In keyhole surgery an assistant often holds the camera for the whole operation. We need a single-use robotic laparoscopic camera that rests on the abdomen, looks in through its own port and lets the surgeon steer the view.

We supply a large maker of surgical equipment, which reopens our price every year. The unit must be cheap to build from the start, and bought components should be common types.

Staff place the port first, with the hospital's standard 8 mm obturator, and then fit the camera. The port must stay shut to gas while the camera is out. If power fails, the camera must come out by hand, however it is bent. A control on the unit must stop all motion and leave the picture on. The view must hold when nobody is steering. Power comes from, and video goes to, an existing reusable video unit with a USB Type-C plug. The finished product is sterilised with ethylene oxide.

| Need | Target or limit |
|---|---|
| Volume | 20,000 a year |
| Cost to build | 150 US dollars at most |
| Room on the abdomen, fittings included | 130 x 95 mm, 135 mm high |
| Mass | 300 g at most |
| Abdominal wall | up to 50 mm thick, opening 12 mm at most |
| Port's lean | 15 degrees from square to the skin |
| Reach below the skin | at least 145 mm |
| Travel in and out | at least 35 mm, 15 N, 10 mm/s |
| View | at least 80 degrees each way, in two planes |
| Supply | 5 V, 4.6 W |
| Gas | carbon dioxide at 15 mmHg, female Luer lock to ISO 80369-7, leak 0.1 l/min at most |
| Tip's surface in the body | 41 °C at most |
| Rough handling | 30 N sideways on the gas fitting, 0.45 N m on the gas shut-off, 60 N on any release |

The designer's answer:

**The port goes in before the camera**

The obturator has to pass through the port, so the product splits into a port unit and a camera unit that latches onto it. A one-piece device needs no latches, but its drive would block the obturator.

The port's sole slants by 15 degrees, which gives the lean. Its deep side, 35 mm, has room for the gas way. The collar that holds the sleeve is 13.8 mm across and stands up inside the base. With a base 12 mm shallower it would sink nearly 12 mm into the wound and widen the opening to over 14 mm. A 50 mm wall crossed at that lean takes 50 / cos 15° = 52 mm of sleeve, and about 60 mm stands below the skin.

The camera tube is 8 mm, like the obturator, so one silicone lip of 7.4 mm bore seals on both. A duckbill valve below it closes when the tube leaves. A 10 mm tube would ease the camera's packing, but with the same walls and gas gap it needs a 12 mm sleeve, which is the whole opening. The 8 mm tube runs in a sleeve of 10 mm outside and 9 mm inside, and gas flows through the 0.5 mm ring between them.

**The bending drive travels with the tube**

Wires bend the tip. If their drums stayed in the housing, 40 mm of insertion would pull 40 mm of wire, or 2.3 turns of a drum of 2.75 mm radius, and the controller would have to cancel this exactly. Instead both bending motors ride on the carriage with the tube, and the wires keep their length. The price is a moving harness and a tall dome, which the height limit allows.

**Pushing 15 N from the side**

The tube fills the centre, so the screw stands 21.5 mm beside it. At 15 N that is 323 N mm, which two bushes 20.5 mm apart take as 16 N each. At a friction of 0.1 they add 3 N. The Tr8 x 2 screw then needs 18 N x 3.5 mm x 0.25 = 0.016 N m, and the small gearmotor gives 0.019. Gears and thrust faces may use up what is left, so the margin is thin at best.

Ball bushings would widen it. The cost aim decides for plastic bushes on one ground 3 mm rod; a second rod only stops the carriage from turning. A rack, even with a pinion of only 4 mm radius, would ask 18 N x 4 mm = 0.07 N m, far more than this motor gives. The screw and its 75:1 gearbox hold by friction.

At 320 rpm the tube moves 320 x 2 / 60 = 10.7 mm/s under light load. The carriage is glass-filled PBT, with deep walls that lead the tube's moment round the nut to the bushes.

**Ten small hinges**

One hinge per plane would fold the camera lead and wires at a point. Five hinges per plane, each working to 18 degrees, give 90 degrees over 40 mm, a mean radius of about 25 mm. Lugs stop each hinge at 20 degrees.

The links are 6.8 mm across, in 420 stainless. Nine ring links per unit make 180,000 a year, which suits metal injection moulding; milling each one would not fit the cost aim. Pins of 304 wire are headed and riveted in.

**Taut wires that can still let go**

Each opposing pair of 0.36 mm wires winds on a split bobbin, whose two halves are turned against each other to set 15 N in each wire. That puts 30 N across the shaft, against about 10 N that such a gearbox bears, so a moulded plate carries the bobbin's outer end.

The motor's 0.06 N m pulls 0.06 / 0.00275 = 22 N. Full bend should ask about 0.05 N m, an estimate still to be tested.

For withdrawal without power, a gearbox that can be driven backwards would lose the view whenever the motor rests. I keep the stiff gearing and add a slip ring between motor and bobbin, set at 0.10 to 0.14 N m, above the drive's 0.09 limit. The sleeve's rounded mouth can then straighten the tip. At its drum a wire sees at most 0.14 / 0.00275 = 51 N, and friction in the bend adds to that toward the tip; it breaks at 109 N, but its crimped stoppers are proved with only 65 N. The pull at the tip must be measured, and the stoppers strengthened if it comes near that.

**A gas hose that gets pulled**

Thirty newtons at the Luer's end act 23 mm from the stopcock's seat: 690 N mm. A flat bonded pad would leave that to adhesive in peel. The stopcock body therefore ends in a 6 x 5.5 mm tenon, which passes through the gas duct into a key on the base. At its root the sideways pull gives 690 / 26.8 mm³ = 26 MPa, against about 62 MPa at yield for polycarbonate. The 0.3 mm fillet there about doubles it locally, to 52 MPa. The key also locates the dome.

**Heat sets the light**

Camera and lamp sit in the tip. An aluminium shell, a copper braid under the cover and an aluminium tube carry their heat away, at an estimated 34 K/W. The camera's 0.083 W then warms the tip by 2.8 K. In a body at 37 °C that leaves 1.2 K for the lamp, or about 16 of its 22 lumens: 16 / π / 0.05² = 2,000 lx at 50 mm. A thermistor lets the controller hold 41 °C.

**Boards, leads and the stop**

Image processing stays in the reusable video unit, which serves the cost aim. The main board stands at the back with the USB socket and a latching stop switch that opens only the motor supply. A small board on the carriage reads each bobbin's angle, so a slip loses no position. A 15-core harness joins the boards in a free loop, gripped at both ends. The camera lead runs up the tube's centre. A silicone mat seals round socket and button.

**Moulds for 20,000 a year**

At this volume the plastic pieces are injection moulded: polycarbonate for the port unit, PC-ABS for dome, chassis and buttons, acetal for nuts and gears. Deep walls get 0.6 degrees of draft. The dome's snap bead is only 0.6 mm high with a 45 degree ramp, so it strips off a plain core. Sleeve and cover are cut from extruded tube. A moulded frame also keeps the mass low. PC-ABS suits ethylene oxide; steam would soften it.

**Putting it together**

The carriage and screw drive are built first and screwed to the chassis from below. Rods, main board, rear panel and buttons follow. The camera shaft is built straight on the bench and tested there, then bonded into the carriage. Bobbins and journal plate go on, the wires are tensioned, and sensor board and bridge close the drive. The dome snaps on and closes the camera unit. The port unit is built on its own and clicks on last, over a straight tip. Nothing is serviced.

**Check against the brief**

- Volume: the moulding processes suit 20,000 a year. Assembly isn't shown: 20 pins a unit make 400,000 to rivet a year, so its time must be worked out.
- Cost: not costed. Plastic bushes, moulded links, common gearmotors and outside image processing serve it. Parts, tools and labour must be added up against the 150 dollars. Most bought parts are common types; for the small slip rings and the ring-shaped window this must be checked with suppliers.
- Room: met, 112 x 82 mm and 131 mm high along the port's axis; as it leans, it takes about 117 mm along the skin.
- Mass: met by estimate, 255 g, which leaves 45 g for the stronger motor; to be weighed.
- Wall thickness: met, 60 mm of sleeve for the 52 needed.
- Opening: met. Only the 10 mm sleeve enters the skin, and at the port's lean it takes 10 / cos 15° = 10.4 mm.
- Lean: met, 15 degrees.
- Reach: met, 162 mm below the sole on the axis.
- Travel: met, 40 mm. The 15 N is to be tested. 10 mm/s is met only under light load, and missed at 15 N. The insertion motor must be a stronger one, chosen for 300 rpm at 0.016 N m plus the losses in tube seal, gears and thrust faces, on the 0.7 A that the supply allows; it may cost room and money.
- View: 90 degrees by geometry, from 15 mm of insertion on; the torque for full bend is to be tested. Missed when drawn back, where the first links are still in the sleeve. A tube 15 mm longer would cure that, but puts the tip 70 mm beyond the sleeve: does the surgeon need the full view in those first 15 mm?
- Supply: met. With all motors stalled and full light the unit would draw (0.81 + 0.085 + 0.04) A x 5 V = 4.7 W, which is 0.1 W too much. The controller therefore holds the three motors together to 0.7 A, so insertion may slow while the tip bends: (0.7 + 0.085 + 0.04) A x 5 V = 4.1 W.
- Gas: Luer met; leak to be tested, with the camera in and out.
- Tip temperature: to be tested. The controller must aim below 41 °C by the thermistor's error, which costs some light.
- Rough handling: the tenon holds by the sums above, but its bond must be pulled. Shut-off stops and the 60 N push are to be tested.
- Withdrawal without power, holding the view, and sterilising: to be tested. Stop with picture on: met by the circuit.

Other weak spots: a straight tip always stands at least 55 mm beyond the sleeve; heat caps the light; there is no roll drive, so the video unit must turn the image; and one M1.6 set screw locks each bobbin's halves. The buyer must confirm the first three, and the screw must be shown to hold at the slip ring's 0.14 N m.

For the buyer: the model below still lacks the stronger insertion motor. This holds up its release, and so do the costing, the buyer's answers, on the view too, and the tests still to be done.

design.py (build123d, millimetres) builds the pieces and their assembly, and ends with product, the parts list, where each made piece names the folder of its shop programs. Its other words: bodies: what moves as one, the first standing still; joins: how the copies of a body hold; joints: a tree, each at 0 in the pose drawn; after: joints that move first; holds_by: the pair that keeps a setting, or hand, or load; stops: copies that meet at the end of a range; couples: gears, screws, belts and cables; springs: their two ends; cables: drawn only; order: each copy with the way it comes from, and how far; show: about six seconds of the product at work; stands: false if it is held, hung or bolted down; mounted: what a wall, door or bench holds; slings: cloth or cord fast to two bodies; bends: pressed aside as the other moves; in_place: wound, tied or threaded where it sits; limbs: a latch, tab or flap that bends as part of its piece; yearly: how many are made in a year; spec: the ratings, loads, sizes and flows of such a product; aside: pushed off its place meanwhile; drives: what moves each axis; tools: tool points with their payload. Part 1 of 3:

FILE: design.py
"""Single-use robotic laparoscopic camera: a camera unit with insertion, tilt and pan drives, latched onto its own trocar."""

import math

from build123d import *


# Heights count from the seam between base and dome; the sleeve is the z axis, the stopcock points to -x.
DRAFT = 0.6  # degrees, on deep moulded walls
PLAY = 0.2  # between mouldings that move
BOND = 0.1  # on the diameter of a bonded seat

# Dome
DOME_R, DOME_H, DOME_WALL, SEAM_GAP = 41, 96, 2, 0.15
DOME_WAIST = (40.6, 25)  # radius and height at which the cone turns into the crown
DOME_CROWN = [(39.9, 42), (38.2, 59), (34.8, 75), (30.3, 84), (24.5, 90.6), (15, 94.8)]
SNAP_BEAD = 0.6  # bead that catches under the chassis; its 45 degree ramp lets it strip off the core

# Trocar
BASE_R, BASE_WALL, SOLE_Z, SOLE_SLANT = 40.6, 2.2, -24.4, 15
CUP_D, CHANNEL_W, CHANNEL_END, BASE_RIB = 19.2, 4, -35.2, 1.4  # gas chamber, gas channel and ribs, which the lid is bonded to all round
COLLAR_D, COLLAR_Z, INLET_Z = 13.8, -12.8, -17.5  # top of the sleeve's collar, which stands in the gas chamber and so stays out of the skin, and gas inlet
FUNNEL_D, FUNNEL_H = 12.6, 2  # in the collar's top, below the duckbill; leads the tube into the sleeve
LID_R, LID_T = 38.75, 2
SEAL_D, SEAL_Z, SEAL_T, SEAL_SQUEEZE = 16, -1.2, 2, 0.3
BILL_D, BILL_WALL, BILL_L, BILL_MOUTH, BILL_FLANGE, BILL_SQUEEZE = 12.8, 0.6, 10.3, 9, 1, 0.15  # duckbill
RETAINER_D, RETAINER_COLLAR, RETAINER_TOP = 17.6, 15.6, 5
GASKET_R, GASKET_W, GASKET_T, GASKET_Z = 8.5, 3, 2, 2.2
SLEEVE_D, SLEEVE_WALL, SLEEVE_TOP, SLEEVE_MOUTH, MOUTH_SLANT, MOUTH_TURN = 10, 0.5, -15.5, -88.8, 26, 130
DUCT_W, DUCT_T, DUCT_TOP = 10, 3.2, 11.2
KEY_T, TROUGH_DEPTH = 3.6, 1.2  # the key behind the duct carries the stopcock; a trough in its face leads the gas down to the inlet
KEY_LEAD = (2, 2.5)  # bevels (across, high) on top of duct and key, which find the dome's notch from 3 degrees off
DUCT_FOOT = SOLE_Z - BASE_R * math.tan(math.radians(SOLE_SLANT))
GROOVE_W, GROOVE_DEPTH, GROOVE_Z = 6, 1.7, (-21.6, 2.8)  # gas way in the duct

# Stopcock
BARREL_D, BARREL_L, COCK_Z = 9.8, 15.4, 7.2
COCK_X = -BASE_R - DUCT_T - BARREL_D / 2
FIN_H, FIN_T = 17, 1.6
PLUG_D, PLUG_PLAY, GAS_BORE = (7.4, 7), 0.15, 2.8  # tapered bore
SHANK, SHANK_Y = (5.5, 4.3), 4.6  # diameter and flats between the journals
PLUG_SEAL_L, PLUG_SEAL_OVER, PLUG_SEAL_NECK = 5, 0.4, 0.45  # the seal on it: its land, how much larger than the bore this is, and the wall of its necks
PAD_D, NIPPLE_D, NIPPLE_L, NECK_L = 9, 6, 3.5, 5.6
TENON_W, TENON_Z, TENON_L, TENON_R = 6, (-3, 2.5), 5.5, (1, 2)  # bonded through the duct into the key; lower and upper face from the gas bore, and their corners' radii
LEVER_T, LEVER_HUB_R, LEVER_END_R, LEVER_L, LEVER_WAIST_R = 6, 5.3, 3, 15.6, 20
LEVER_Y = BARREL_L / 2 + PLAY
LEVER_FLOOR = 1.6  # under the holes
LEVER_HOLES = [(6.6, 2.8), (11.1, 2.4), (LEVER_L, 2.8)]  # distance from the hub, diameter
LEVER_BORE, LEVER_KEY, LUG_W, LUG_L = 6.2, (4.4, 3.2), 2, 3  # key (diameter, flats) and stop lug
PORT_D, PORT_L = 9.4, 12.5
LUER_D, LUER_TAPER, LUER_LUGS = 4.3, 0.06, (7.8, 3.4, 1.2)  # female Luer lock, ISO 80369-7: cone, and lugs (across, wide, thick)
LUER_HUB, LUER_L = 6.7, 5.5  # the port's end is necked down to this, so that the hose's lock collar passes over it

# Latch buttons and rear panel
BUTTON_W, BUTTON_H, BUTTON_TRAVEL = 29.4, 18.4, 2.2
HOOK_W, HOOK_Y, HOOK_T, BARB = 6, 33, 2.8, 1.4
RAIL_T, RAIL_TOP, POST_Y, POST_T, POST_TOP = 1.6, 11, 27, 3, 13.6  # button guide
CATCH, CATCH_L, CATCH_H, SLOT_LEAD = 0.5, 3, 3, 0.8  # barbs on the rails, which snap behind the post; chamfer of the hooks' slots
SPRING_D, SPRING_WIRE, SPRING_Z, SPRING_L, SPRING_FREE, PEG_D, PEG_L = 5, 0.5, 8.4, 11, 15, 3.5, 2.4
PANEL_W, PANEL_H, USB_Z, STOP_Z = 16, 31.5, 9.5, 24  # tether socket and stop switch at the back
BEZEL_D, BEZEL_BORE, BEZEL_X = 12.8, 10, 41  # flat rim round the stop button, which stands 3.4 proud of it, and 0.9 when pressed home
MAT_W, MAT_T, MAT_Z, MAT_LIP, MAT_SQUEEZE, BOOT_T = 12, 1.2, (6.2, STOP_Z + 6), 0.9, 0.2, 0.55  # panel seal

# Chassis and insertion drive
CHASSIS_R, FLOOR_Z, RIB_H = 39.5, 3.8, 2.8
STROKE = 40
PILLARS, PILLAR_D = [(-18, 22.5), (18, 22.5), (18, -22.5)], (9.6, 7)
ROD_D, ROD_L, MAIN_ROD, SIDE_ROD, ROD_SOCKET_Z = 3, 75, (-21.5, 13), (19, 0), 8.9
SCREW_AT, MODULE, TEETH, GEAR_W, GEAR_Z, BACKLASH = (-21.5, 0), 0.8, 20, 3.5, 4.3, 0.25
MOTOR_AT = (SCREW_AT[0], SCREW_AT[1] - MODULE * TEETH)
PLATE_Z, PLATE_T, PLATE_BOSSES, BOSS_D = 14, 1.6, [(-33, 7), (-9.8, -9.7)], 5.4
HEAD_Z, BOSS_Z = 4.2, 5.6  # the motor plate is screwed from below: seat of the screw's head, and of the plate's boss
LEAD, THREAD_D, CORE_D, FLANK = 2, 8, 5.5, 15  # Tr8 x 2, ISO 2904
SCREW_Z, FOOT_L, THREAD_L, HEAD_L, CENTRE_L = 4.2, 10.6, 50.9, 5.5, 1.2  # lower end, then journal, thread, journal and centre hole
CLIP_Z, CLIP_GROOVE, CLIP_T, WASHER_T = 8.4, 2.3, 0.6, 0.5  # the motor plate takes the thrust both ways, with 0.3 of end play
NUT_W, NUT_H, NUT_FLANGE = 11, 9, 14
BRIDGE_R, BRIDGE_Z, BRIDGE_T, BRIDGE_SEAT = 32.8, 67.2, 2, 0.8
PILOT_D, CLEAR_D = 1.8, 2.4  # for thread-forming screws 2.2
LEAD_FORKS, LEAD_Z, LEAD_D = [(-9, -29), (9, -29)], 16, 2  # hold the insertion motor's lead
HARNESS_D, HARNESS_SLOT, HARNESS_FORK = 1.6, 1.4, (18, 28.2, 43.8)  # slots pinch both ends of the harness's loop
GRIP_Y, GRIP_W, GRIP_T, GRIP_FOOT, GRIP_X = 22.7, 6.6, 1.5, 1, 3.5

# Carriage and bending drive, drawn back
DECK_Z, DECK_T, DECK_X, DECK_Y = 59, 2.5, 13.2, 5.5
SOCKET_D, SOCKET_Z, GUIDE_Z = 11.6, 42.6, 53
SLIDER_D, SLIDER_Z = 8.2, (50, 74)
SPINE_T, SPINE_Z = 2.5, (54.5, 66.5)  # deep walls, which lead the tube's moment round the nut to the slider
BOBBIN_X, BOBBIN_Z, MOTOR_Y = 6.5, 66, -5.5
TRACK_Y, TRACK_W = (-1.5, 2.7), 0.7  # wire grooves of set drum and bobbin
DRUM_Y, DRUM_BOSS = (-2.4, -0.65, 1.55), 6.6  # set drum: its end, its shoulder and the end of its boss
RIM_D, FLANGE_D, JOURNAL_D, JOURNAL_Y, SET_SCREW = 10.6, 9.6, 7.4, (5.2, 9.5), (1.6, 2)  # bobbin
HORN_W, HORN_TURN = 3.2, 50  # a bobbin's horn leans outward by this when the tip is straight, so each wire has 120 degrees of wrap
WIRE_LEAN = 25  # a pair of wires rises to its bobbin leaning outward by this
HORN_HOOK = 1.3  # reaches over a wire's stopper, further than the wire ever goes slack
HUB_D, HUB_COLLAR, RING_D, RING_L, RING_T, RING_SQUEEZE = 4, (5.4, 0.8), 5, 3, 0.15, 0.1  # slip clutch
BOBBIN_LUG, BOBBIN_TURN = (2, 1.4), 115  # stop lug (width, height), and how far it lets a bobbin turn each way
DOWEL_X, DOWEL_Z, DOWEL_D, DOWEL_L, JOURNAL_T = 9.7, 56, 4.3, 1.2, 2.6
MAGNET_D, ANGLE_MAGNET_D, MAGNET_T, HOME_X = 4, 6, 2, 26
# Tilt pair, pan pair: all four wires turn the same way in the tube, and the two inner ones pass each other above the guide
GUIDE_HOLES, GUIDE_FLAT, GUIDE_T, GUIDE_L = [(-1.75, -1.75), (1.75, 1.75), (-0.6, 2.6), (1.75, -1.75)], 3.3, 2, 4.5
TRUMPET_R, TRUMPET_TURN = 4, 32  # the wires leave the guide over this curve
FAN_X, FAN_Y = (3.1, 6.5), (-2.6, 3.4)  # and fan out through the deck

# Camera tube, bending section and tip
TUBE_D, TUBE_WALL = 8, 0.5
COVER_WALL, BRAID_WALL = 0.2, 0.3  # a copper braid lies between cover and links
TUBE_TOP, TUBE_END = GUIDE_Z - GUIDE_T, -77.5
KEY_W, KEY_L, ROOT_SPIGOT = 2, 2, 5  # a notch in each end of the tube clocks wire guide and root link
BEND_Z, HINGES, PITCH, TILT, TIP_L = -81.5, 10, 4, 64, 25.5
BEND_RANGE = 90  # each way, in both planes
BEND_R = PITCH / math.tan(math.radians(TILT / HINGES))
LINK_D, LINK_GAP, LUMEN_D = 6.8, 1.25, 2.3
EAR_R, EAR_T, EAR_PLAY, EAR_IN = 1.15, 0.55, 0.1, 1.25
EAR_OUT = EAR_IN + 2 * EAR_T + EAR_PLAY
PIN_D, PIN_L, PIN_PLAY, PIN_TAIL, PIN_HEAD = 1.3, 0.6, 0.08, 0.95, (1.5, 0.15)  # hinge pin: journal, tail and riveted head
LINK_STOP, LINK_LUG = 20, (3, 2)  # a hinge works to 18 degrees and its lugs meet at 20; their width, and where they begin from the axis
WIRE_GAP, WIRE_NOTCH = 0.75, 0.9  # a wire leaves its lug by a notch, this near to the hinge's plane
WIRE_D, WIRE_R, WIRE_HOLE = 0.36, 2.75, 0.5  # bare, pre-stretched 7 x 7 rope, which breaks at 109 N; the drums have the wires' radius
STOPPER_D, STOPPER_L = 1.4, 2  # crimped on, and proved with 65 N
SEAT_D, SEAT_L, COLLAR_L = 7.7, (2, 3), 1  # the cover is stretched over its seats on root link and tip shell
BRAID_D = TUBE_D - 2 * COVER_WALL
BRAID_SEAT = BRAID_D - 2 * BRAID_WALL - BOND
ROOT_BORE, ROOT_SLOT = 3, 1.2  # ways for the lead and the wires; the steel between them carries the tip's heat
GROMMET_HOLE, GROMMET_HEAD, TIP_SPIGOT = 3.1, (3.9, 2.8), 2.5
SHELL_Z, RIM_L, WINDOW_D, WINDOW_T = -4.6, 0.6, 6.4, 0.4
SHELL_BORE, SHELL_SLOT, SHELL_TURN = 4.9, (1.5, 7), 45  # a slot (wide, long) between two wires clocks camera and shell to the tip link
LENS_WINDOW = (1.6, 0.3)  # the lens has a glass of its own
LENS_D, LENS_L, CAMERA_L, LED_R, LED_W = 2.3, 0.5, 15, 1.75, 1.1

# Boards and their sockets, each (ways, entry from the side, u, v, turn)
MAIN_X, MAIN_T, MAIN_W, MAIN_TAB = 28.8, 1.6, 40, 12
SENSOR_Y, SENSOR_T, SENSOR_W, SENSOR_Z = 12, 1.2, 29, (52.5, 74.5)
HARNESS_MAIN, LEAD_MAIN = (15, True, 16.4, 44, 90), (6, True, -16.4, LEAD_Z + 1, -90)
HARNESS_SENSOR, CAMERA_SENSOR = (15, False, 0, 63, 0), (6, True, 0, 70.8, 180)
MOTOR_SENSOR = [(2, True, u, 70.8, 180) for u in (9, -9)]
SH_H, SH_T, SH_OUT, SH_TOP = 4.25, 2.9, 2, 0.45  # JST SH, 1 mm pitch
USB_W, USB_T, USB_H, USB_LEGS = 8.94, 3.26, 10, (4.8, 4.3)  # USB Type-C receptacle
STOP_W, STOP_H, STOP_STEM, STOP_TRAVEL, STOP_PIN, STOP_ROW, STOP_CAP = 7, 7.2, 3, 2.5, 2.54, 5, (6, 13.5)

# Bought parts
N20_W, N20_H, N20_GEARS, N20_CAN, N20_SHAFT, N20_FLAT, N20_SHAFT_L, N20_BOSS, N20_APART = 12, 10, 9, 15, 3, 2.5, 10, 4, 9
BUSH_D, BUSH_L, BUSH_FLANGE, BUSH_T = 4.5, 5, 7.5, 0.75

UP, DOWN = (Align.CENTER, Align.CENTER, Align.MIN), (Align.CENTER, Align.CENTER, Align.MAX)
CUT = Mode.SUBTRACT
SOLE = Plane((0, 0, SOLE_Z), x_dir=(0, 1, 0), z_dir=(-math.sin(math.radians(SOLE_SLANT)), 0, math.cos(math.radians(SOLE_SLANT))))


def lean(height):
    return abs(height) * math.tan(math.radians(DRAFT))


def upright(x, y):
    return Plane((x, y, 0))


def along_x(y=0, z=0):
    return Plane((0, y, z), x_dir=(0, 1, 0), z_dir=(1, 0, 0))


def along_y(x=0, z=0):
    return Plane((x, 0, z), x_dir=(0, 0, 1), z_dir=(0, 1, 0))


def turned(profile, on=Plane.XY, mode=Mode.ADD):
    """Revolves the outline (radius, height) about the plane's normal."""
    outline = Wire.make_polygon([on.from_local_coords((r, 0, h)) for r, h in profile])
    revolve(Face(outline), Axis(on.origin, on.z_dir), mode=mode)


def boss(d, root, end, on=Plane.XY, mode=Mode.ADD):
    """A drafted round of diameter d at its root."""
    turned([(0, root), (d / 2, root), (d / 2 - lean(end - root), end), (0, end)], on, mode)


def bore(d, mouth, floor, on=Plane.XY, lead_in=0.3, drafted=False):
    """A hole of diameter d at its floor, with a chamfered mouth."""
    r, step = d / 2 + (lean(floor - mouth) if drafted else 0), math.copysign(lead_in, floor - mouth)
    rim = [(r + lead_in, mouth), (r, mouth + step)] if lead_in else [(r, mouth)]
    turned([(0, mouth), *rim, (d / 2, floor), (0, floor)], on, CUT)


def pilot(mouth, floor, on):
    """Cored hole for a thread-forming screw; it has its size halfway down."""
    bore(PILOT_D - lean(floor - mouth), mouth, floor, on, drafted=True)


def bush_seat(mouth, way, on):
    bore(BUSH_D + 0.02, mouth, mouth + way * (BUSH_L - BUSH_T), on, drafted=True)


def wall(xs, ys, root, end, mode=Mode.ADD, taper=DRAFT):
    """A rectangle between two x and two y, drawn from its root to its end with draft."""
    way = math.copysign(1, end - root)
    plane = Plane((sum(xs) / 2, sum(ys) / 2, root), x_dir=(1, 0, 0), z_dir=(0, 0, way))
    extrude(Face.make_rect(abs(xs[1] - xs[0]), abs(ys[1] - ys[0]), plane), abs(end - root), taper=taper, mode=mode)


def block(xs, ys, zs, mode=Mode.ADD):
    wall(xs, ys, *zs, mode, 0)


def both(half):
    return -half, half


def gable(play=0):
    """Bevels the top of the duct, of the key behind it or of their notch."""
    for side in (-1, 1):
        split(bisect_by=Plane((0, side * (DUCT_W / 2 + play), DUCT_TOP - KEY_LEAD[1] + play), z_dir=(0, -side * KEY_LEAD[1], -KEY_LEAD[0])))


def tenon(root, grow=0, mode=Mode.ADD):
    """The stopcock's tenon from that plane on or, grown, its mortise. Its unlike corners let it in one way up only."""
    with BuildSketch(root) as section:
        with Locations((0, sum(TENON_Z) / 2)):
            Rectangle(TENON_W + grow, TENON_Z[1] - TENON_Z[0] + grow)
        for end in (0, -1):
            fillet(section.vertices().group_by(Axis.Y)[end], TENON_R[end] + grow / 2)
    extrude(section.sketch, TENON_L + grow, taper=DRAFT, mode=mode)


# ---------------------------------------------------------------- dome, buttons, rear panel


def skin_r(z, inset=0):
    return DOME_R - inset - (DOME_R - DOME_WAIST[0]) * z / DOME_WAIST[1]


def skin(inset=0):
    """The dome's outer body, or what lies inset under its surface."""
    rise = (DOME_WAIST[0] - DOME_R, DOME_WAIST[1])
    with BuildLine() as crown:
        Spline(DOME_WAIST, *DOME_CROWN, (0, DOME_H), tangents=(rise, (-1, 0)))
    curve = crown.edge()
    points = [curve @ (k / 16) + (curve % (k / 16)).rotate(Axis.Z, 90) * inset for k in range(1, 16)]
    foot, waist = (skin_r(SEAM_GAP, inset), SEAM_GAP), (DOME_WAIST[0] - inset, DOME_WAIST[1])
    with BuildPart() as body:
        with BuildSketch(Plane.XZ):
            with BuildLine():
                Spline(waist, *points, (0, DOME_H - inset), tangents=(rise, (-1, 0)))
                Polyline((0, DOME_H - inset), (0, SEAM_GAP), foot, waist)
            make_face()
        revolve(axis=Axis.Z)
    return body.part


def notch(turn, width, height):
    with BuildPart() as gap:
        wall(both(width / 2 + PLAY + lean(height + 1)), (DOME_R - 9, DOME_R + 30), -1, height + PLAY)
    return gap.part.rotate(Axis.Z, turn)


def notches():
    """In the dome's rim, for both buttons, the rear panel and the key."""
    with BuildPart() as key:
        add(notch(90, DUCT_W, DUCT_TOP))
        gable(PLAY)
        wall((-DOME_R - 30, 9 - DOME_R), both(DUCT_W / 2 + PLAY + 0.7), 0, 1, taper=35)  # lead-in
    return [notch(180, BUTTON_W, BUTTON_H), notch(0, BUTTON_W, BUTTON_H), notch(-90, PANEL_W, PANEL_H), key.part]


def make_dome():
    seat = CHASSIS_R + 0.1
    with BuildPart() as dome:
        add(skin())
        add(skin(DOME_WALL), mode=CUT)
        # step that rests on the chassis, and the snap bead under it
        turned([(0, 0), (seat, 0), (seat - SNAP_BEAD, 1.3), (seat - SNAP_BEAD, LID_T), (seat, LID_T + SNAP_BEAD), (seat, FLOOR_Z), (0, FLOOR_Z)], mode=CUT)
        add(notches(), mode=CUT)
    return dome.part


POST_BACK = POST_Y - POST_T - 0.1 + lean(SPRING_Z - CATCH_H / 2 - LID_T)  # where the barbs bear


def make_latch_button():
    """Stands at +y. Its rails spread to pass the post, with 25 N; their barbs then take the spring's preload in its own line."""
    low, seat, inside = FLOOR_Z + 0.1, POST_Y + SPRING_L, HOOK_W / 2 + PLAY
    with BuildPart() as button:
        turned([(DOME_R - DOME_WALL, SEAM_GAP), (skin_r(SEAM_GAP), SEAM_GAP), (skin_r(BUTTON_H), BUTTON_H), (skin_r(BUTTON_H, DOME_WALL), BUTTON_H)])
        wall(both(BUTTON_W / 2 + lean(BUTTON_H)), (0, DOME_R + 2), SEAM_GAP, BUTTON_H, Mode.INTERSECT)
        for side in (-1, 1):  # rails, whose shoulders end the travel
            xs = side * inside, side * (inside + RAIL_T)
            wall(xs, (POST_BACK - CATCH_L - 0.2, seat + 1.4), low, RAIL_TOP)
            with BuildSketch(Plane.XY.offset(SPRING_Z)):
                Polygon(*[(side * (inside - x), POST_BACK - y) for x, y in ((-0.3, 0), (CATCH + PLAY, 0), (CATCH + PLAY, 0.4), (-0.3, CATCH_L))][::-side], align=None)
            extrude(amount=CATCH_H / 2, both=True)
            wall([x - side * s * lean(RAIL_TOP - low) for x, s in zip(xs, (-1, 1))], (POST_Y + BUTTON_TRAVEL, seat + 1.3), RAIL_TOP, POST_TOP - PLAY)
        wall(both(HOOK_W / 2 + PLAY + RAIL_T + 0.3), (seat - lean(SPRING_Z - low), seat + 1.4), low, BUTTON_H)  # spring seat
        block(both(PEG_D / 2), (seat - 1, seat), (low, SPRING_Z), CUT)
        boss(PEG_D, seat + 0.2, seat - PEG_L, along_y(0, SPRING_Z))
        block(both(HOOK_W / 2 + 1), (POST_Y + BUTTON_TRAVEL + 0.4, HOOK_Y - lean(4)), (low, low + 1.8))  # bar under the spring
        with BuildSketch(Plane.YZ):  # hook with its ramp; the barb's slight wedge locks itself
            Polygon((HOOK_Y - HOOK_T, low), (HOOK_Y - HOOK_T + lean(7), -3), (HOOK_Y - 0.3, -3), (HOOK_Y + BARB, -0.7), (HOOK_Y + BARB, -0.25), (HOOK_Y, -0.1), (HOOK_Y - lean(4), low), align=None)
        extrude(amount=HOOK_W / 2, both=True)
    return button.part


def make_latch_spring():
    with BuildPart() as spring:
        Cylinder(SPRING_D / 2, SPRING_L, align=UP)
        Cylinder(SPRING_D / 2 - SPRING_WIRE, SPRING_L, align=UP, mode=CUT)
    return spring.part


USB_X, MAT_X = MAIN_X + MAIN_T + USB_H, MAIN_X + MAIN_T + STOP_H + MAT_T  # the socket's mouth, and the seal's seat in the panel


def round_socket(grow, start, end, mode=Mode.ADD):
    """The tether socket's outline, grown all round, between two x."""
    with BuildSketch(along_x(0, USB_Z).offset(start)) as outline:
        SlotOverall(USB_W + 2 * grow, USB_T + 2 * grow)
    extrude(outline.sketch, end - start, mode=mode)


def make_rear_panel():
    with BuildPart() as lip:  # holds it in; lies behind the dome's wall
        add(skin(DOME_WALL + 0.1))
        add(skin(DOME_WALL + 1.3), mode=CUT)
        block((0, DOME_R), both(PANEL_W / 2 + 1.5), (FLOOR_Z, PANEL_H + 1.5), Mode.INTERSECT)
    with BuildPart() as panel:
        turned([(CHASSIS_R + 0.1, SEAM_GAP), (skin_r(SEAM_GAP), SEAM_GAP), (skin_r(PANEL_H), PANEL_H), (skin_r(PANEL_H, DOME_WALL + 1), PANEL_H), (skin_r(FLOOR_Z, DOME_WALL + 1), FLOOR_Z), (CHASSIS_R + 0.1, FLOOR_Z)])
        block((0, DOME_R + 1), both(PANEL_W / 2), (0, PANEL_H), Mode.INTERSECT)
        add(lip.part)
        block((35.5, 38.3), both(PANEL_W / 2 - 2), (FLOOR_Z, FLOOR_Z + 1.5))  # foot, which stands on the chassis
        round_socket(1.9, USB_X - 0.1, DOME_R + 1, CUT)  # flat for the plug's grip
        boss(BEZEL_D, MAT_X, BEZEL_X, along_x(0, STOP_Z))
        block((MAIN_X, MAT_X), both(MAT_W / 2 + PLAY), (MAT_Z[0] - PLAY, MAT_Z[1] + PLAY), CUT)
        round_socket(MAT_LIP - MAT_SQUEEZE, MAT_X, USB_X, CUT)
        bore(BEZEL_BORE, BEZEL_X, MAT_X, along_x(0, STOP_Z), drafted=True)
    return panel.part


def make_panel_seal():
    """A boot over the stop button and a lip round the tether socket, on one mat; both seal radially, and the switch holds the mat home. The button takes 4 N."""
    back, root, cap, top = MAT_X - MAT_T, BEZEL_BORE / 2 + MAT_SQUEEZE, STOP_CAP[0] / 2 + PLAY, MAIN_X + MAIN_T + STOP_CAP[1]
    with BuildPart() as seal:
        with BuildSketch(along_x(0, sum(MAT_Z) / 2).offset(back)):
            RectangleRounded(MAT_W, MAT_Z[1] - MAT_Z[0], 2)
        extrude(amount=MAT_T)
        turned([(0, MAT_X), (root, MAT_X), (root, MAT_X + 1.2), (root - 0.3, MAT_X + 1.5), (cap + BOOT_T - 0.1, top + BOOT_T), (0, top + BOOT_T)], along_x(0, STOP_Z))
        turned([(0, back), (root - 0.3 - BOOT_T, back), (root - 0.3 - BOOT_T, MAT_X + 1.4), (cap, top), (0, top)], along_x(0, STOP_Z), CUT)
        round_socket(MAT_LIP - MAT_SQUEEZE / 4, MAT_X, USB_X - 0.1)
        round_socket(-MAT_SQUEEZE / 2, back, USB_X, CUT)
    return seal.part


# ---------------------------------------------------------------- trocar

MORTISE = along_x(0, COCK_Z).offset(-BASE_R - DUCT_T)  # its mouth, in the duct's face


def make_base():
    deep = 2 * SOLE_Z
    with BuildPart() as room:
        boss(2 * (BASE_R - BASE_WALL), 0, deep)
        with BuildPart(mode=CUT):
            turned([(0, 0), (CUP_D / 2 + BASE_RIB, 0), (CUP_D / 2 + BASE_RIB + lean(deep), deep), (0, deep)])
            wall((-BASE_R, 0), both(CHANNEL_W / 2 + BASE_RIB + lean(deep)), deep, 0)
            wall((-BASE_R, KEY_T - BASE_R + lean(deep)), both(DUCT_W / 2 + lean(deep)), deep, 0)  # root of the key
            with BuildSketch(Plane.XY.offset(deep)):
                with PolarLocations(BASE_R / 2 + 2, 4, 45):
                    Rectangle(BASE_R - 4, BASE_RIB - 0.3 + 2 * lean(deep))
                with GridLocations(HOOK_W + 4, 2 * HOOK_Y, 2, 2):  # hold the lid down beside the hooks
                    Rectangle(BASE_RIB - 0.3 + 2 * lean(deep), 16)
            extrude(amount=-deep, taper=DRAFT)
        with BuildPart():  # gas chamber and channel
            boss(CUP_D, 0, deep)
            wall((CHANNEL_END, 0), both(CHANNEL_W / 2), 0, deep)
        turned([(0, COLLAR_Z), (COLLAR_D / 2, COLLAR_Z), (COLLAR_D / 2 + lean(deep - COLLAR_Z), deep), (0, deep)], mode=CUT)  # leaves the sleeve's collar standing
        split(bisect_by=SOLE.offset(2))
    with BuildPart() as pad:  # seat of the duct, which stands up as the dome's key
        block((-BASE_R, 1.5 - BASE_R), both(DUCT_W / 2), (deep, 0))
        with BuildSketch(Plane.XZ):
            Polygon((-BASE_R, 0), (-BASE_R, DUCT_TOP), (KEY_T - BASE_R - lean(DUCT_TOP), DUCT_TOP), (KEY_T - BASE_R, 0), align=None)
        extrude(amount=DUCT_W / 2, both=True)
        block((-BASE_R - 0.5, -BASE_R), both(GROOVE_W / 2 - 0.1), (GROOVE_Z[0] + 0.1, GROOVE_Z[1] - 0.1))
        split(bisect_by=SOLE)
        gable()
    with BuildPart() as base:
        boss(2 * BASE_R, 0, deep)
        split(bisect_by=SOLE)
        fillet(base.faces().filter_by(GeomType.PLANE).sort_by(Axis.Z)[0].edges(), 0.6)
        add(pad.part)
        add(room.part, mode=CUT)
        bore(SLEEVE_D + BOND, SOLE_Z - 2, SLEEVE_TOP, lead_in=0, drafted=True)
        throat = SLEEVE_D / 2 - SLEEVE_WALL
        turned([(0, COLLAR_Z), (FUNNEL_D / 2, COLLAR_Z), (throat, COLLAR_Z - FUNNEL_H), (throat, SLEEVE_TOP), (0, SLEEVE_TOP)], mode=CUT)
        bore(GAS_BORE + 0.4, -BASE_R - 1, CHANNEL_END + 1, along_x(0, INLET_Z), 0)
        tenon(MORTISE, BOND, CUT)  # blind
        block((-BASE_R - 1, TROUGH_DEPTH - BASE_R), both(GAS_BORE / 2), (INLET_Z, COCK_Z), CUT)
    return base.part


def button_room():
    """The outline that the pressed buttons and the base's key take up."""
    with BuildSketch() as room:
        with Locations((0, DOME_R)):
            Rectangle(BUTTON_W + 1.2, 24)
        with Locations((0, -BUTTON_TRAVEL - PLAY)):
            Circle(DOME_R - DOME_WALL - 0.1, mode=CUT)
        mirror(about=Plane.XZ)
        with Locations((-BASE_R, 0)):
            Rectangle(2 * (KEY_T + PLAY), DUCT_W + 2 * PLAY)
    return room.sketch


LEDGE_Z, RETAINER_Z = SEAL_Z - BILL_FLANGE + BILL_SQUEEZE, SEAL_Z + SEAL_T - SEAL_SQUEEZE  # between these both seals' flanges are squeezed


def make_base_lid():
    well, hole, under = CUP_D / 2 - 0.1, BILL_D / 2 + PLAY, LEDGE_Z - 1.5
    with BuildPart() as lid:
        turned([(hole, under), (well - 0.4, under), (well, under + 0.4), (well, 0), (LID_R, 0), (LID_R, LID_T - 0.5), (LID_R - 0.5, LID_T), (hole, LID_T)])
        bore(SEAL_D + 0.3, RETAINER_Z, LEDGE_Z, lead_in=0, drafted=True)
        bore(RETAINER_D + BOND, LID_T, RETAINER_Z, drafted=True)
        extrude(button_room(), LID_T, mode=CUT)
        for side in (-1, 1):  # the hooks catch under these slots
            block(both(HOOK_W / 2 + 0.4), (side * (HOOK_Y - HOOK_T - BUTTON_TRAVEL - PLAY), side * (HOOK_Y + 0.1)), (0, LID_T), CUT)
            chamfer(lid.edges(Select.LAST).filter_by(Axis.X).group_by(Axis.Z)[-1].sort_by(Axis.Y)[-1 if side > 0 else 0], SLOT_LEAD)
    return lid.part


def make_tube_seal():
    """Greased lip seal, which the gas presses onto the tube, or onto the 8 mm obturator that the trocar is placed with."""
    lip = TUBE_D / 2 - 0.3
    with BuildPart() as seal:
        turned([(SEAL_D / 2, SEAL_T), (SEAL_D / 2, 0), (5.7, 0), (lip + 0.75, -3.4), (lip, -3.4), (lip, -3), (4.9, 0.2), (4.9, SEAL_T)])
    return seal.part


def make_duckbill():
    """Shuts the trocar when the camera is out."""
    barrel = -BILL_FLANGE - 2
    with BuildPart() as bill:
        Cylinder(SEAL_D / 2, BILL_FLANGE, align=DOWN)
        for wall_t, mode in ((BILL_WALL, Mode.ADD), (0, CUT)):
            r = BILL_D / 2 - BILL_WALL + wall_t
            Cylinder(r, -barrel, align=DOWN, mode=mode)
            with BuildSketch(Plane.XY.offset(barrel)):
                Circle(r)
            with BuildSketch(Plane.XY.offset(-BILL_L)):
                Ellipse(BILL_MOUTH / 2 + wall_t, TUBE_D / 2 + wall_t)
            loft(mode=mode)
    return bill.part


def make_seal_retainer():
    """Its collar enters the camera unit's gasket, and stands round the carriage's socket at full stroke."""
    face, top, r = LID_T - RETAINER_Z, RETAINER_TOP - RETAINER_Z, RETAINER_COLLAR / 2
    with BuildPart() as ring:
        turned([(0, 0), (RETAINER_D / 2, 0), (RETAINER_D / 2, face), (r, face), (r - lean(top - face), top - 0.9), (r - 0.9, top), (0, top)])
        bore(SOCKET_D + 1.2, top, face, lead_in=0, drafted=True)
        bore(TUBE_D + 3 * PLAY, face, 0, lead_in=1)
    return ring.part


def make_gasket():
    """Closes radially on the retainer's collar, so it cannot lift the unit off its hooks; it keeps fluid from the seam away from the tube."""
    with BuildPart() as gasket:
        with BuildSketch():
            Circle(GASKET_R + GASKET_W / 2)
            Circle(GASKET_R - GASKET_W / 2, mode=CUT)
        extrude(amount=GASKET_T)
    return gasket.part


def make_sleeve():
    slant = math.radians(MOUTH_SLANT)
    with BuildPart() as sleeve:
        with BuildSketch():
            Circle(SLEEVE_D / 2)
            Circle(SLEEVE_D / 2 - SLEEVE_WALL, mode=CUT)
        extrude(amount=SLEEVE_MOUTH - SLEEVE_TOP - SLEEVE_D)
        split(bisect_by=Plane((0, 0, SLEEVE_MOUTH - SLEEVE_TOP), z_dir=(-math.sin(slant), 0, math.cos(slant))))
        fillet(sleeve.edges().filter_by(GeomType.ELLIPSE), 0.2)
    return sleeve.part


def make_gas_duct():
    with BuildPart() as duct:
        with BuildSketch(Plane.YZ.offset(-BASE_R)):
            with Locations((0, DUCT_TOP)):
                Rectangle(DUCT_W, DUCT_TOP - DUCT_FOOT, align=(Align.CENTER, Align.MAX))
        extrude(amount=-DUCT_T, taper=2)
        fillet(duct.edges().filter_by(Axis.Z).group_by(Axis.X)[0], 0.4)
        gable()
        block((-BASE_R - GROOVE_DEPTH, -BASE_R), both(GROOVE_W / 2), GROOVE_Z, CUT)
        tenon(MORTISE, BOND, CUT)
        chamfer(duct.faces().sort_by(Axis.X)[0].inner_wires()[0].edges(), 0.3)
        block((-BASE_R - GROOVE_DEPTH, -BASE_R), both(GAS_BORE / 2), (GROOVE_Z[1], COCK_Z), CUT)  # from the tenon's slot to the gas way
    return duct.part


def make_stopcock_body():
    """About the plug's axis, which is y. Its tenon, bonded all round in duct and key, takes the hose's pull; the pad is only its stop."""
    end, r = BARREL_L / 2, BARREL_D / 2
    with BuildPart() as body:
        turned([(0, -end), (r - lean(end), -end), (r, 0), (r - lean(end), end), (0, end)], along_y())
        turned([(0, -NECK_L), (PORT_D / 2, -NECK_L), (PORT_D / 2, 0), (0, 0)], along_x())
        fillet([edge for edge in body.edges(Select.NEW).filter_by(GeomType.BSPLINE) if edge.center().X < -0.3], 0.8)
        with Locations((-0.1, 0, 0)):
            Box(BARREL_D + 0.2, FIN_T, FIN_H)
        fillet([edge for edge in body.edges(Select.NEW) if math.isclose(abs(edge.center().Y), FIN_T / 2, abs_tol=0.01)], 1.2)
        turned([(0, -NECK_L - NIPPLE_L), (NIPPLE_D / 2 - 0.3, -NECK_L - NIPPLE_L), (NIPPLE_D / 2, 0.3 - NECK_L - NIPPLE_L), (NIPPLE_D / 2, 0),
                (PAD_D / 2, 0), (PAD_D / 2, r + 0.02), (0, r + 0.02)], along_x())
        tenon(along_x().offset(r))
        fillet(body.edges(Select.NEW), 0.3)
        chamfer(body.faces().sort_by(Axis.X)[-1].edges(), 0.3)
        turned([(0, -end), (PLUG_D[0] / 2, -end), (PLUG_D[1] / 2, end), (0, end)], along_y(), CUT)
        bore(GAS_BORE, -NECK_L - NIPPLE_L, 0, along_x(), 0, True)
        bore(GAS_BORE, r + TENON_L, 0, along_x(), 0, True)
        with BuildSketch(along_x().offset(r + TENON_L)):  # slot that lets the gas down behind the duct's wall
            Rectangle(GAS_BORE, PAD_D / 2, align=(Align.CENTER, Align.MAX))
        extrude(amount=DUCT_T - GROOVE_DEPTH - TENON_L, taper=DRAFT, mode=CUT)
        for side in (-1, 1):  # a quarter turn for each lug
            block((-LUG_W / 2, r + 1), (side * end, side * (end - LUG_L)), (-r - 1, LUG_W / 2), CUT)
    return body.part


def barrel_r(y):
    return (sum(PLUG_D) + (PLUG_D[1] - PLUG_D[0]) * y / (BARREL_L / 2)) / 4


def lever(side):
    """One wing with its three small holes, its journal and its own stop lug, on that side of the barrel."""
    hub, end = LEVER_HUB_R + LEVER_WAIST_R, LEVER_END_R + LEVER_WAIST_R
    x = (hub**2 - end**2 + LEVER_L**2) / (2 * LEVER_L)
    centre, tip = Vector(-x, math.sqrt(hub**2 - x**2)), Vector(-LEVER_L, 0)
    a, b = centre * (LEVER_HUB_R / hub), tip + (centre - tip) * (LEVER_END_R / end)
    with BuildPart() as wing:
        with BuildSketch(Plane((0, side * LEVER_Y, 0), x_dir=(1, 0, 0), z_dir=(0, side, 0))):
            with BuildLine():
                ThreePointArc(a, (LEVER_HUB_R, 0), (a.X, -a.Y))
                ThreePointArc(b, (-LEVER_L - LEVER_END_R, 0), (b.X, -b.Y))
                for s in (-1, 1):
                    ThreePointArc((a.X, s * a.Y), (-x, s * (centre.Y - LEVER_WAIST_R)), (b.X, s * b.Y))
            make_face()
        extrude(amount=LEVER_T, taper=DRAFT)
        fillet(wing.faces().sort_by(Axis.Y)[-1 if side > 0 else 0].edges(), 0.7)
        for far, d in LEVER_HOLES:
            bore(d - 0.2, side * (LEVER_Y + LEVER_T), side * (LEVER_Y + LEVER_FLOOR), along_y(-far), 0, True)
            fillet(wing.edges(Select.LAST).filter_by(GeomType.CIRCLE).sort_by(Axis.Y)[-1 if side > 0 else 0], 0.6)
        journal = barrel_r(side * BARREL_L / 2) - PLUG_PLAY / 2
        turned([(0, side * LEVER_Y), (journal, side * LEVER_Y), (journal - lean(3), side * (SHANK_Y + 0.3)), (journal - 0.3, side * SHANK_Y), (0, side * SHANK_Y)], along_y())
        block((3, BARREL_D / 2 - 0.15), (side * LEVER_Y, side * (LEVER_Y - LUG_L)), both(LUG_W / 2 - 0.02))
    return wing.part


def flatted(size, start, end, grow=0, mode=Mode.ADD):
    """A drafted round about y with two flats toward x; size is (diameter, flats) at its start."""
    with BuildSketch(along_y().offset(start)) as section:
        Circle((size[0] + grow) / 2)
        Rectangle(10, size[1] + grow, mode=Mode.INTERSECT)
    extrude(section.sketch, end - start, taper=DRAFT, mode=mode)


def make_stopcock_plug():
    face, floor = -LEVER_Y - LEVER_T, -SHANK_Y - 1.4
    with BuildPart() as plug:
        add(lever(-1))
        flatted(SHANK, -SHANK_Y, SHANK_Y)
        flatted(LEVER_KEY, SHANK_Y, LEVER_Y - 0.3)
        chamfer(plug.faces().sort_by(Axis.Y)[-1].edges(), 0.3)
        turned([(0, face), (LEVER_BORE / 2, face), (2.3, floor), (0, floor)], along_y(), CUT)
        fillet(plug.edges(Select.LAST).filter_by(GeomType.CIRCLE).sort_by(Axis.Y)[0], 0.8)
        bore(GAS_BORE, 5, -5, along_x(), 0, True)
    return plug.part


def make_plug_seal():
    """Squeezed by 15 to 22% between shank and barrel, it seals the stopcock and keeps its setting. Its land is greased with medical PFPE grease.

    Its thin necks reach both journals, which locate it, and leave the land room to spread: it fills 83% of its gland.
    """
    end, lead_in = PLUG_SEAL_L / 2, PLUG_D[1] / 2 - 0.1
    with BuildPart() as seal:
        turned([(0, -end), (barrel_r(-end) + PLUG_SEAL_OVER / 2, -end), (barrel_r(end) + PLUG_SEAL_OVER / 2, end - 0.3), (lead_in, end), (0, end)], along_y())
        flatted(SHANK, -SHANK_Y, SHANK_Y, 2 * PLUG_SEAL_NECK - 0.12)
        flatted(SHANK, -SHANK_Y, SHANK_Y, -0.12, CUT)
        bore(GAS_BORE, 5, -5, along_x(), 0)
    return seal.part


def make_stopcock_lever():
    face = LEVER_Y + LEVER_T
    with BuildPart() as wing:
        add(lever(1))
        flatted(LEVER_KEY, SHANK_Y, LEVER_Y, BOND, CUT)
        turned([(0, face), (LEVER_BORE / 2, face), (2.7, LEVER_Y + LEVER_FLOOR), (0, LEVER_Y + LEVER_FLOOR)], along_y(), CUT)
        fillet(wing.edges(Select.LAST).filter_by(GeomType.CIRCLE).sort_by(Axis.Y)[-1], 0.8)
    return wing.part


def make_luer_port():
    """From the stopcock's shoulder along +z."""
    r, hub, neck = PORT_D / 2, LUER_HUB / 2, PORT_L - LUER_L
    across, wide, thick = LUER_LUGS
    with BuildPart() as port:
        turned([(0, PORT_L), (across / 2, PORT_L), (across / 2, PORT_L - thick + 0.3), (hub, PORT_L - thick), (0, PORT_L - thick)])
        block(both(across), both(wide / 2), (neck, PORT_L), Mode.INTERSECT)  # two lugs at the mouth
        turned([(0, 0), (r, 0), (r - lean(neck), neck - 0.4), (r - 0.5, neck), (hub, neck), (hub, PORT_L), (0, PORT_L)])
        turned([(0, PORT_L), (LUER_D / 2 + 0.25, PORT_L), (LUER_D / 2, PORT_L - 0.25), ((LUER_D - LUER_TAPER * (PORT_L - 0.25)) / 2, 0), (0, 0)], mode=CUT)
        bore(NIPPLE_D + BOND, 0, NIPPLE_L + 0.05, drafted=True)
    return port.part


# ---------------------------------------------------------------- chassis and insertion drive

PILLAR_TOP, PILLAR_HOLLOW = BRIDGE_Z + BRIDGE_SEAT, BRIDGE_Z - 9
BOARD_SLOT = MAIN_X - 0.15, MAIN_X + MAIN_T + 0.15
TOWERS, TOWER_Z = [(MAIN_ROD, SLIDER_D + 0.6), (SIDE_ROD, ROD_D + 1.6)], SLIDER_Z[1] + BUSH_T + 0.45  # on the bridge; the slider rises into the first

def make_chassis():
    collar = RETAINER_COLLAR / 2 + 2
    with BuildPart() as chassis:
        turned([(0, LID_T), (CHASSIS_R - SNAP_BEAD, LID_T), (CHASSIS_R, LID_T + SNAP_BEAD), (CHASSIS_R, FLOOR_Z - 0.2), (CHASSIS_R - 0.1, FLOOR_Z), (0, FLOOR_Z)])
        extrude(button_room(), FLOOR_Z, mode=CUT)
        with BuildSketch(Plane.XY.offset(FLOOR_Z)):  # ribs from the collar to the pillars
            for x, y in [*PILLARS, SIDE_ROD]:
                SlotCenterPoint((x / 2, y / 2), (x, y), 1.2)
            Circle(collar)
        extrude(amount=RIB_H)
        for side in (-1, 1):
            with BuildPart():  # gusset, which takes a hard push on the button
                post = POST_Y - POST_T
                wall(both(1), (side * (collar - 0.5), side * (post + 0.5)), FLOOR_Z, POST_TOP)
                split(bisect_by=Plane((0, side * post, POST_TOP), z_dir=(0, side * (POST_TOP - FLOOR_Z - RIB_H), collar - post)))
        seat = 2 * GASKET_R + GASKET_W
        boss(seat + 3, FLOOR_Z, GASKET_Z + GASKET_T + 1.4)
        bore(seat, LID_T, GASKET_Z + GASKET_T, lead_in=0.2)
        bore(RETAINER_COLLAR + 1.2, FLOOR_Z + RIB_H, LID_T, drafted=True)
        x, y, z = HARNESS_FORK
        wall((x - 1.2, x + 1.2), (y - 3.2, y + 3.2), FLOOR_Z, z + HARNESS_D + 0.8)
        block((x - 2, x + 2), (y - HARNESS_SLOT / 2, y + HARNESS_SLOT / 2), (z - HARNESS_D, z + 3), CUT)
        for at in PILLARS:
            turned([(0, FLOOR_Z), (PILLAR_D[0] / 2, FLOOR_Z), (PILLAR_D[1] / 2, PILLAR_TOP - 0.3), (PILLAR_D[1] / 2 - 0.3, PILLAR_TOP), (0, PILLAR_TOP)], upright(*at))
            turned([(0, LID_T), (PILLAR_D[0] / 2 - 1.4, LID_T), (PILLAR_D[1] / 2 - 1.2, PILLAR_HOLLOW), (0, PILLAR_HOLLOW)], upright(*at), CUT)
            pilot(PILLAR_TOP, PILLAR_HOLLOW + 1.4, upright(*at))
        for at in (MAIN_ROD, SIDE_ROD):
            boss(6.4, FLOOR_Z, ROD_SOCKET_Z, upright(*at))
            bore(ROD_D + 0.02, ROD_SOCKET_Z, FLOOR_Z, upright(*at), drafted=True)
        for at in PLATE_BOSSES:
            boss(BOSS_D + 2.2, FLOOR_Z, BOSS_Z + 1, upright(*at))
            bore(BOSS_D, BOSS_Z + 1, BOSS_Z, upright(*at), 0.2)
            bore(4.8, LID_T, HEAD_Z, upright(*at), 0)
            bore(CLEAR_D, BOSS_Z, HEAD_Z, upright(*at), 0)
        for side in (-1, 1):
            # post that guides a button, holds its rails down and seats its spring
            ys, head = (side * (POST_Y - POST_T), side * POST_Y), HOOK_W / 2 + PLAY + RAIL_T
            block(both(head), ys, (RAIL_TOP + PLAY, POST_TOP))
            block(both(head), ys, (LID_T, FLOOR_Z), CUT)
            wall(both(HOOK_W / 2 + 0.1), (side * (POST_Y - POST_T - 0.1), side * (POST_Y + 0.1)), LID_T, RAIL_TOP + PLAY)
            block(both(HOOK_W / 2 + PLAY), (side * (POST_Y + 0.1), side * DOME_R), (LID_T, FLOOR_Z), CUT)
            boss(PEG_D, side * (POST_Y - 0.2), side * (POST_Y + PEG_L), along_y(0, SPRING_Z))
            # shoe for the main board
            wall((MAIN_X - 1.6, MAIN_X + MAIN_T + 1.6), (side * 10, side * (MAIN_W / 2 + 1.6)), FLOOR_Z, FLOOR_Z + RIB_H)
        block(BOARD_SLOT, both(MAIN_W / 2 + PLAY), (FLOOR_Z, FLOOR_Z + 3), CUT)
        for x, y in LEAD_FORKS:
            wall((x - 0.9, x + 0.9), (y - 2.6, y + 2.6), FLOOR_Z, LEAD_Z + 1.6)
            block((x - 1, x + 1), (y - LEAD_D / 2, y + LEAD_D / 2), (LEAD_Z - LEAD_D / 2, LEAD_Z + 2), CUT)
    return chassis.part


def motor_holes(on, face, back):
    """Holes for an N20 gearmotor whose screws lie along the plane's x."""
    bore(N20_BOSS + 0.2, face, back, on, 0.2)
    for side in (-1, 1):
        bore(1.8, face, back, on.shift_origin(on.origin + on.x_dir * side * N20_APART / 2), 0)


def make_motor_plate():
    """The motor turns its flat side to the carriage, which passes it by 1.2."""
    under = PLATE_Z - PLATE_T
    with BuildPart() as plate:
        with BuildSketch(Plane.XY.offset(under)):
            with Locations((SCREW_AT[0], (SCREW_AT[1] + MOTOR_AT[1]) / 2 - 1.25)):
                RectangleRounded(N20_H + 1, MODULE * TEETH + 11.5, 2.5)
            with Locations(MOTOR_AT):
                RectangleRounded(N20_W + 2, N20_H + 4, 2.5)
            for root, at in zip((SCREW_AT, (SCREW_AT[0], PLATE_BOSSES[1][1])), PLATE_BOSSES):
                SlotCenterPoint((Vector(root) + Vector(at)) / 2, at, BOSS_D + 2)
        extrude(amount=PLATE_T)
        with BuildSketch(Plane.XY.offset(under)):  # ribs lead the screw's thrust to both bosses
            for at in PLATE_BOSSES:
                SlotCenterPoint((Vector(SCREW_AT) + Vector(at)) / 2, at, 2.4)
        extrude(amount=-2.4)
        for y in both(4.2):  # pegs keep the motor's gear in mesh
            boss(2.2, under, GEAR_Z + GEAR_W + 2 * PLAY, upright(MOTOR_AT[0], MOTOR_AT[1] + y))
        boss(BUSH_FLANGE, under, PLATE_Z - BUSH_L + BUSH_T, upright(*SCREW_AT))
        bush_seat(PLATE_Z, -1, upright(*SCREW_AT))
        for at in PLATE_BOSSES:
            boss(BOSS_D, under, BOSS_Z, upright(*at))
            pilot(BOSS_Z, PLATE_Z, upright(*at))
        motor_holes(upright(*MOTOR_AT), PLATE_Z, under)
    return plate.part


def make_bridge():
    top, rod_top = BRIDGE_Z + BRIDGE_T, FLOOR_Z + ROD_L + 0.3
    with BuildPart() as bridge:
        turned([(0, BRIDGE_Z), (BRIDGE_R, BRIDGE_Z), (BRIDGE_R - lean(4), top + 2), (BRIDGE_R - 1.3, top + 2), (BRIDGE_R - 1.3, top), (0, top)])
        with BuildSketch(Plane.XY.offset(BRIDGE_Z)):  # room for the carriage and the insertion motor's lead
            with Locations((0, 19)):
                RectangleRounded(SENSOR_W + 2, 60, 3, align=(Align.CENTER, Align.MAX))
            with Locations((0, -6)):
                Rectangle(40, 40, align=(Align.MAX, Align.MAX))
        extrude(amount=5, taper=-DRAFT, mode=CUT)
        for at in PILLARS:
            boss(PILLAR_D[1] + 2.4, BRIDGE_Z, top + BRIDGE_SEAT, upright(*at))
            bore(PILLAR_D[1] + 0.15, BRIDGE_Z, PILLAR_TOP, upright(*at), 0.2)
            bore(CLEAR_D, top + BRIDGE_SEAT, PILLAR_TOP, upright(*at), 0)
        for at, inside in TOWERS:
            boss(inside + 3, BRIDGE_Z, TOWER_Z + 1.5, upright(*at))
            boss(6.2, TOWER_Z, rod_top + 1.4, upright(*at))
            bore(inside, BRIDGE_Z, TOWER_Z, upright(*at), 0.4, True)
            bore(ROD_D + 0.02, TOWER_Z, rod_top, upright(*at), 0.5, True)
        boss(BUSH_FLANGE, top, BRIDGE_Z + BUSH_L - BUSH_T, upright(*SCREW_AT))
        bush_seat(BRIDGE_Z, 1, upright(*SCREW_AT))
        block(BOARD_SLOT, both(MAIN_TAB / 2 + PLAY), (BRIDGE_Z, top), CUT)
        wall((BOARD_SLOT[0] - 0.5, BOARD_SLOT[1] + 0.5), both(MAIN_TAB / 2 + PLAY + 0.5), BRIDGE_Z, BRIDGE_Z + 0.6, CUT, 45)
    return bridge.part


def thread_turn(inner, outer, width, flare):
    """One right-hand turn of a trapezoid between two radii, from (+x, z = 0); width at the pitch radius."""
    mid = (THREAD_D - LEAD / 2) / 2
    half = lambda r: width / 2 + flare * (r - mid) * math.tan(math.radians(FLANK))
    section = Face(Wire.make_polygon([(inner, 0, -half(inner)), (outer, 0, -half(outer)), (outer, 0, half(outer)), (inner, 0, half(inner))]))
    return Solid.sweep(section, Edge.make_helix(LEAD, LEAD, mid), is_frenet=True)


FORK_Z = DECK_Z + DECK_T / 2  # middle of the nut
GROOVE_START = (FORK_Z + LEAD / 2 - SCREW_Z) % LEAD  # where the screw's groove passes +x
FLAT_L = GEAR_Z + GEAR_W - SCREW_Z


def make_lead_screw():
    """Thread and journals are greased."""
    r, journal, top = THREAD_D / 2, ROD_D / 2 - 0.01, FOOT_L + THREAD_L
    clip = CLIP_Z - SCREW_Z - 0.05
    groove = thread_turn(CORE_D / 2, r + 0.2, LEAD / 2, 1)
    with BuildPart() as screw:
        turned([(0, 0), (journal - 0.3, 0), (journal, 0.3), (journal, clip), (CLIP_GROOVE / 2, clip), (CLIP_GROOVE / 2, clip + 0.7), (journal, clip + 0.7), (journal, FOOT_L), (2.6, FOOT_L), (r, FOOT_L + 0.8),
                (r, top - 0.8), (2.6, top), (journal, top), (journal, top + HEAD_L - 0.3), (journal - 0.3, top + HEAD_L),
                (CENTRE_L * math.tan(math.radians(30)), top + HEAD_L), (0, top + HEAD_L - CENTRE_L)])
        for k in range(int(FOOT_L / LEAD) - 1, int(top / LEAD) + 1):
            add(Pos(0, 0, GROOVE_START + k * LEAD) * groove, mode=CUT, clean=False)
        block(both(2), (N20_FLAT - N20_SHAFT / 2, 2), (0, FLAT_L), CUT)  # flat for the gear
    return screw.part


def make_half_nut():
    """The half at +y; two of them close round the screw and slide into the carriage's fork."""
    groove = thread_turn(CORE_D / 2, THREAD_D / 2 + 0.25, LEAD / 2 + 0.08, -1)
    with BuildPart() as nut:
        with BuildSketch(Plane.XZ):
            Rectangle(NUT_W, NUT_H)
        extrude(amount=-NUT_FLANGE / 2, taper=DRAFT)
        block(both(NUT_W), (NUT_W / 2, NUT_FLANGE), both((DECK_T + PLAY) / 2), CUT)
        Cylinder((THREAD_D - LEAD) / 2 + 0.05, 2 * NUT_H, mode=CUT)
        for k in range(-3, 3):
            add(Pos(0, 0, (k - 0.25) * LEAD) * Rot(0, 0, -90) * groove, mode=CUT)
        for z, start in ((NUT_H / 2 - 0.3, 1), (0.75 - NUT_H / 2, -1)):  # the thread ends blunt
            with BuildSketch(Plane.XY.offset(z)):
                Circle(THREAD_D / 2 + 0.3)
                Rectangle(NUT_W, NUT_W, align=(Align.MAX, Align.CENTER), mode=CUT)
            extrude(amount=start, mode=CUT)
    return nut.part


def d_bore(on, mouth, floor):
    """Seat on a 3 mm shaft, its flat toward the plane's y. Two short crush ribs press the flat home, so it goes on with under 30 N."""
    way = math.copysign(1, floor - mouth)
    with BuildSketch(on.offset(mouth)) as seat:
        Circle((N20_SHAFT + 0.12) / 2)
        with Locations((0, N20_FLAT - N20_SHAFT / 2)):
            Rectangle(4, 2, align=(Align.CENTER, Align.MIN), mode=CUT)
    extrude(seat.sketch, floor - mouth, mode=CUT)
    bore(N20_SHAFT - 1, mouth, mouth + way * 0.8, on, 0.75)
    with BuildSketch(on.offset(floor)) as ribs:
        with PolarLocations(N20_SHAFT / 2, 2, 210, 240):
            Rectangle(0.6, 0.4)
        Circle((N20_SHAFT - 0.09) / 2, mode=CUT)
    extrude(ribs.sketch, -way * 1.5)


def make_gear():
    pitch, pressure = MODULE * TEETH / 2, math.radians(20)
    base, root, tip = pitch * math.cos(pressure), pitch - 1.25 * MODULE, pitch + MODULE
    involute = lambda r: math.tan(a := math.acos(base / r)) - a
    half = lambda r: (math.pi / 2 - BACKLASH / 2 / MODULE) / TEETH + involute(pitch) - involute(max(r, base))
    point = lambda r, a: (r * math.cos(a), r * math.sin(a))
    radii = [base + (tip - base) * k / 4 for k in range(5)]
    with BuildPart() as gear:
        with BuildSketch():
            with BuildLine():
                for k in range(TEETH):
                    a, step = 2 * math.pi * k / TEETH, 2 * math.pi / TEETH
                    for side in (-1, 1):
                        Line(point(root, a + side * half(root)), point(base, a + side * half(base)))
                        Spline(*[point(r, a + side * half(r)) for r in radii])
                    ThreePointArc(point(tip, a - half(tip)), point(tip, a), point(tip, a + half(tip)))
                    ThreePointArc(point(root, a + half(root)), point(root, a + step / 2), point(root, a + step - half(root)))
            make_face()
        extrude(amount=GEAR_W)
        turned([(3, 0), (3.2, 1.7), (5.2, 1.7), (5.4, 0)], mode=CUT)  # web
        d_bore(Plane.XY, GEAR_W, 0)
    return gear.part


# ---------------------------------------------------------------- carriage and bending drive

WALL_TOP, FORK_ROOT = BOBBIN_Z + N20_W / 2 + 1, SCREW_AT[0] + NUT_W / 2 + PLAY
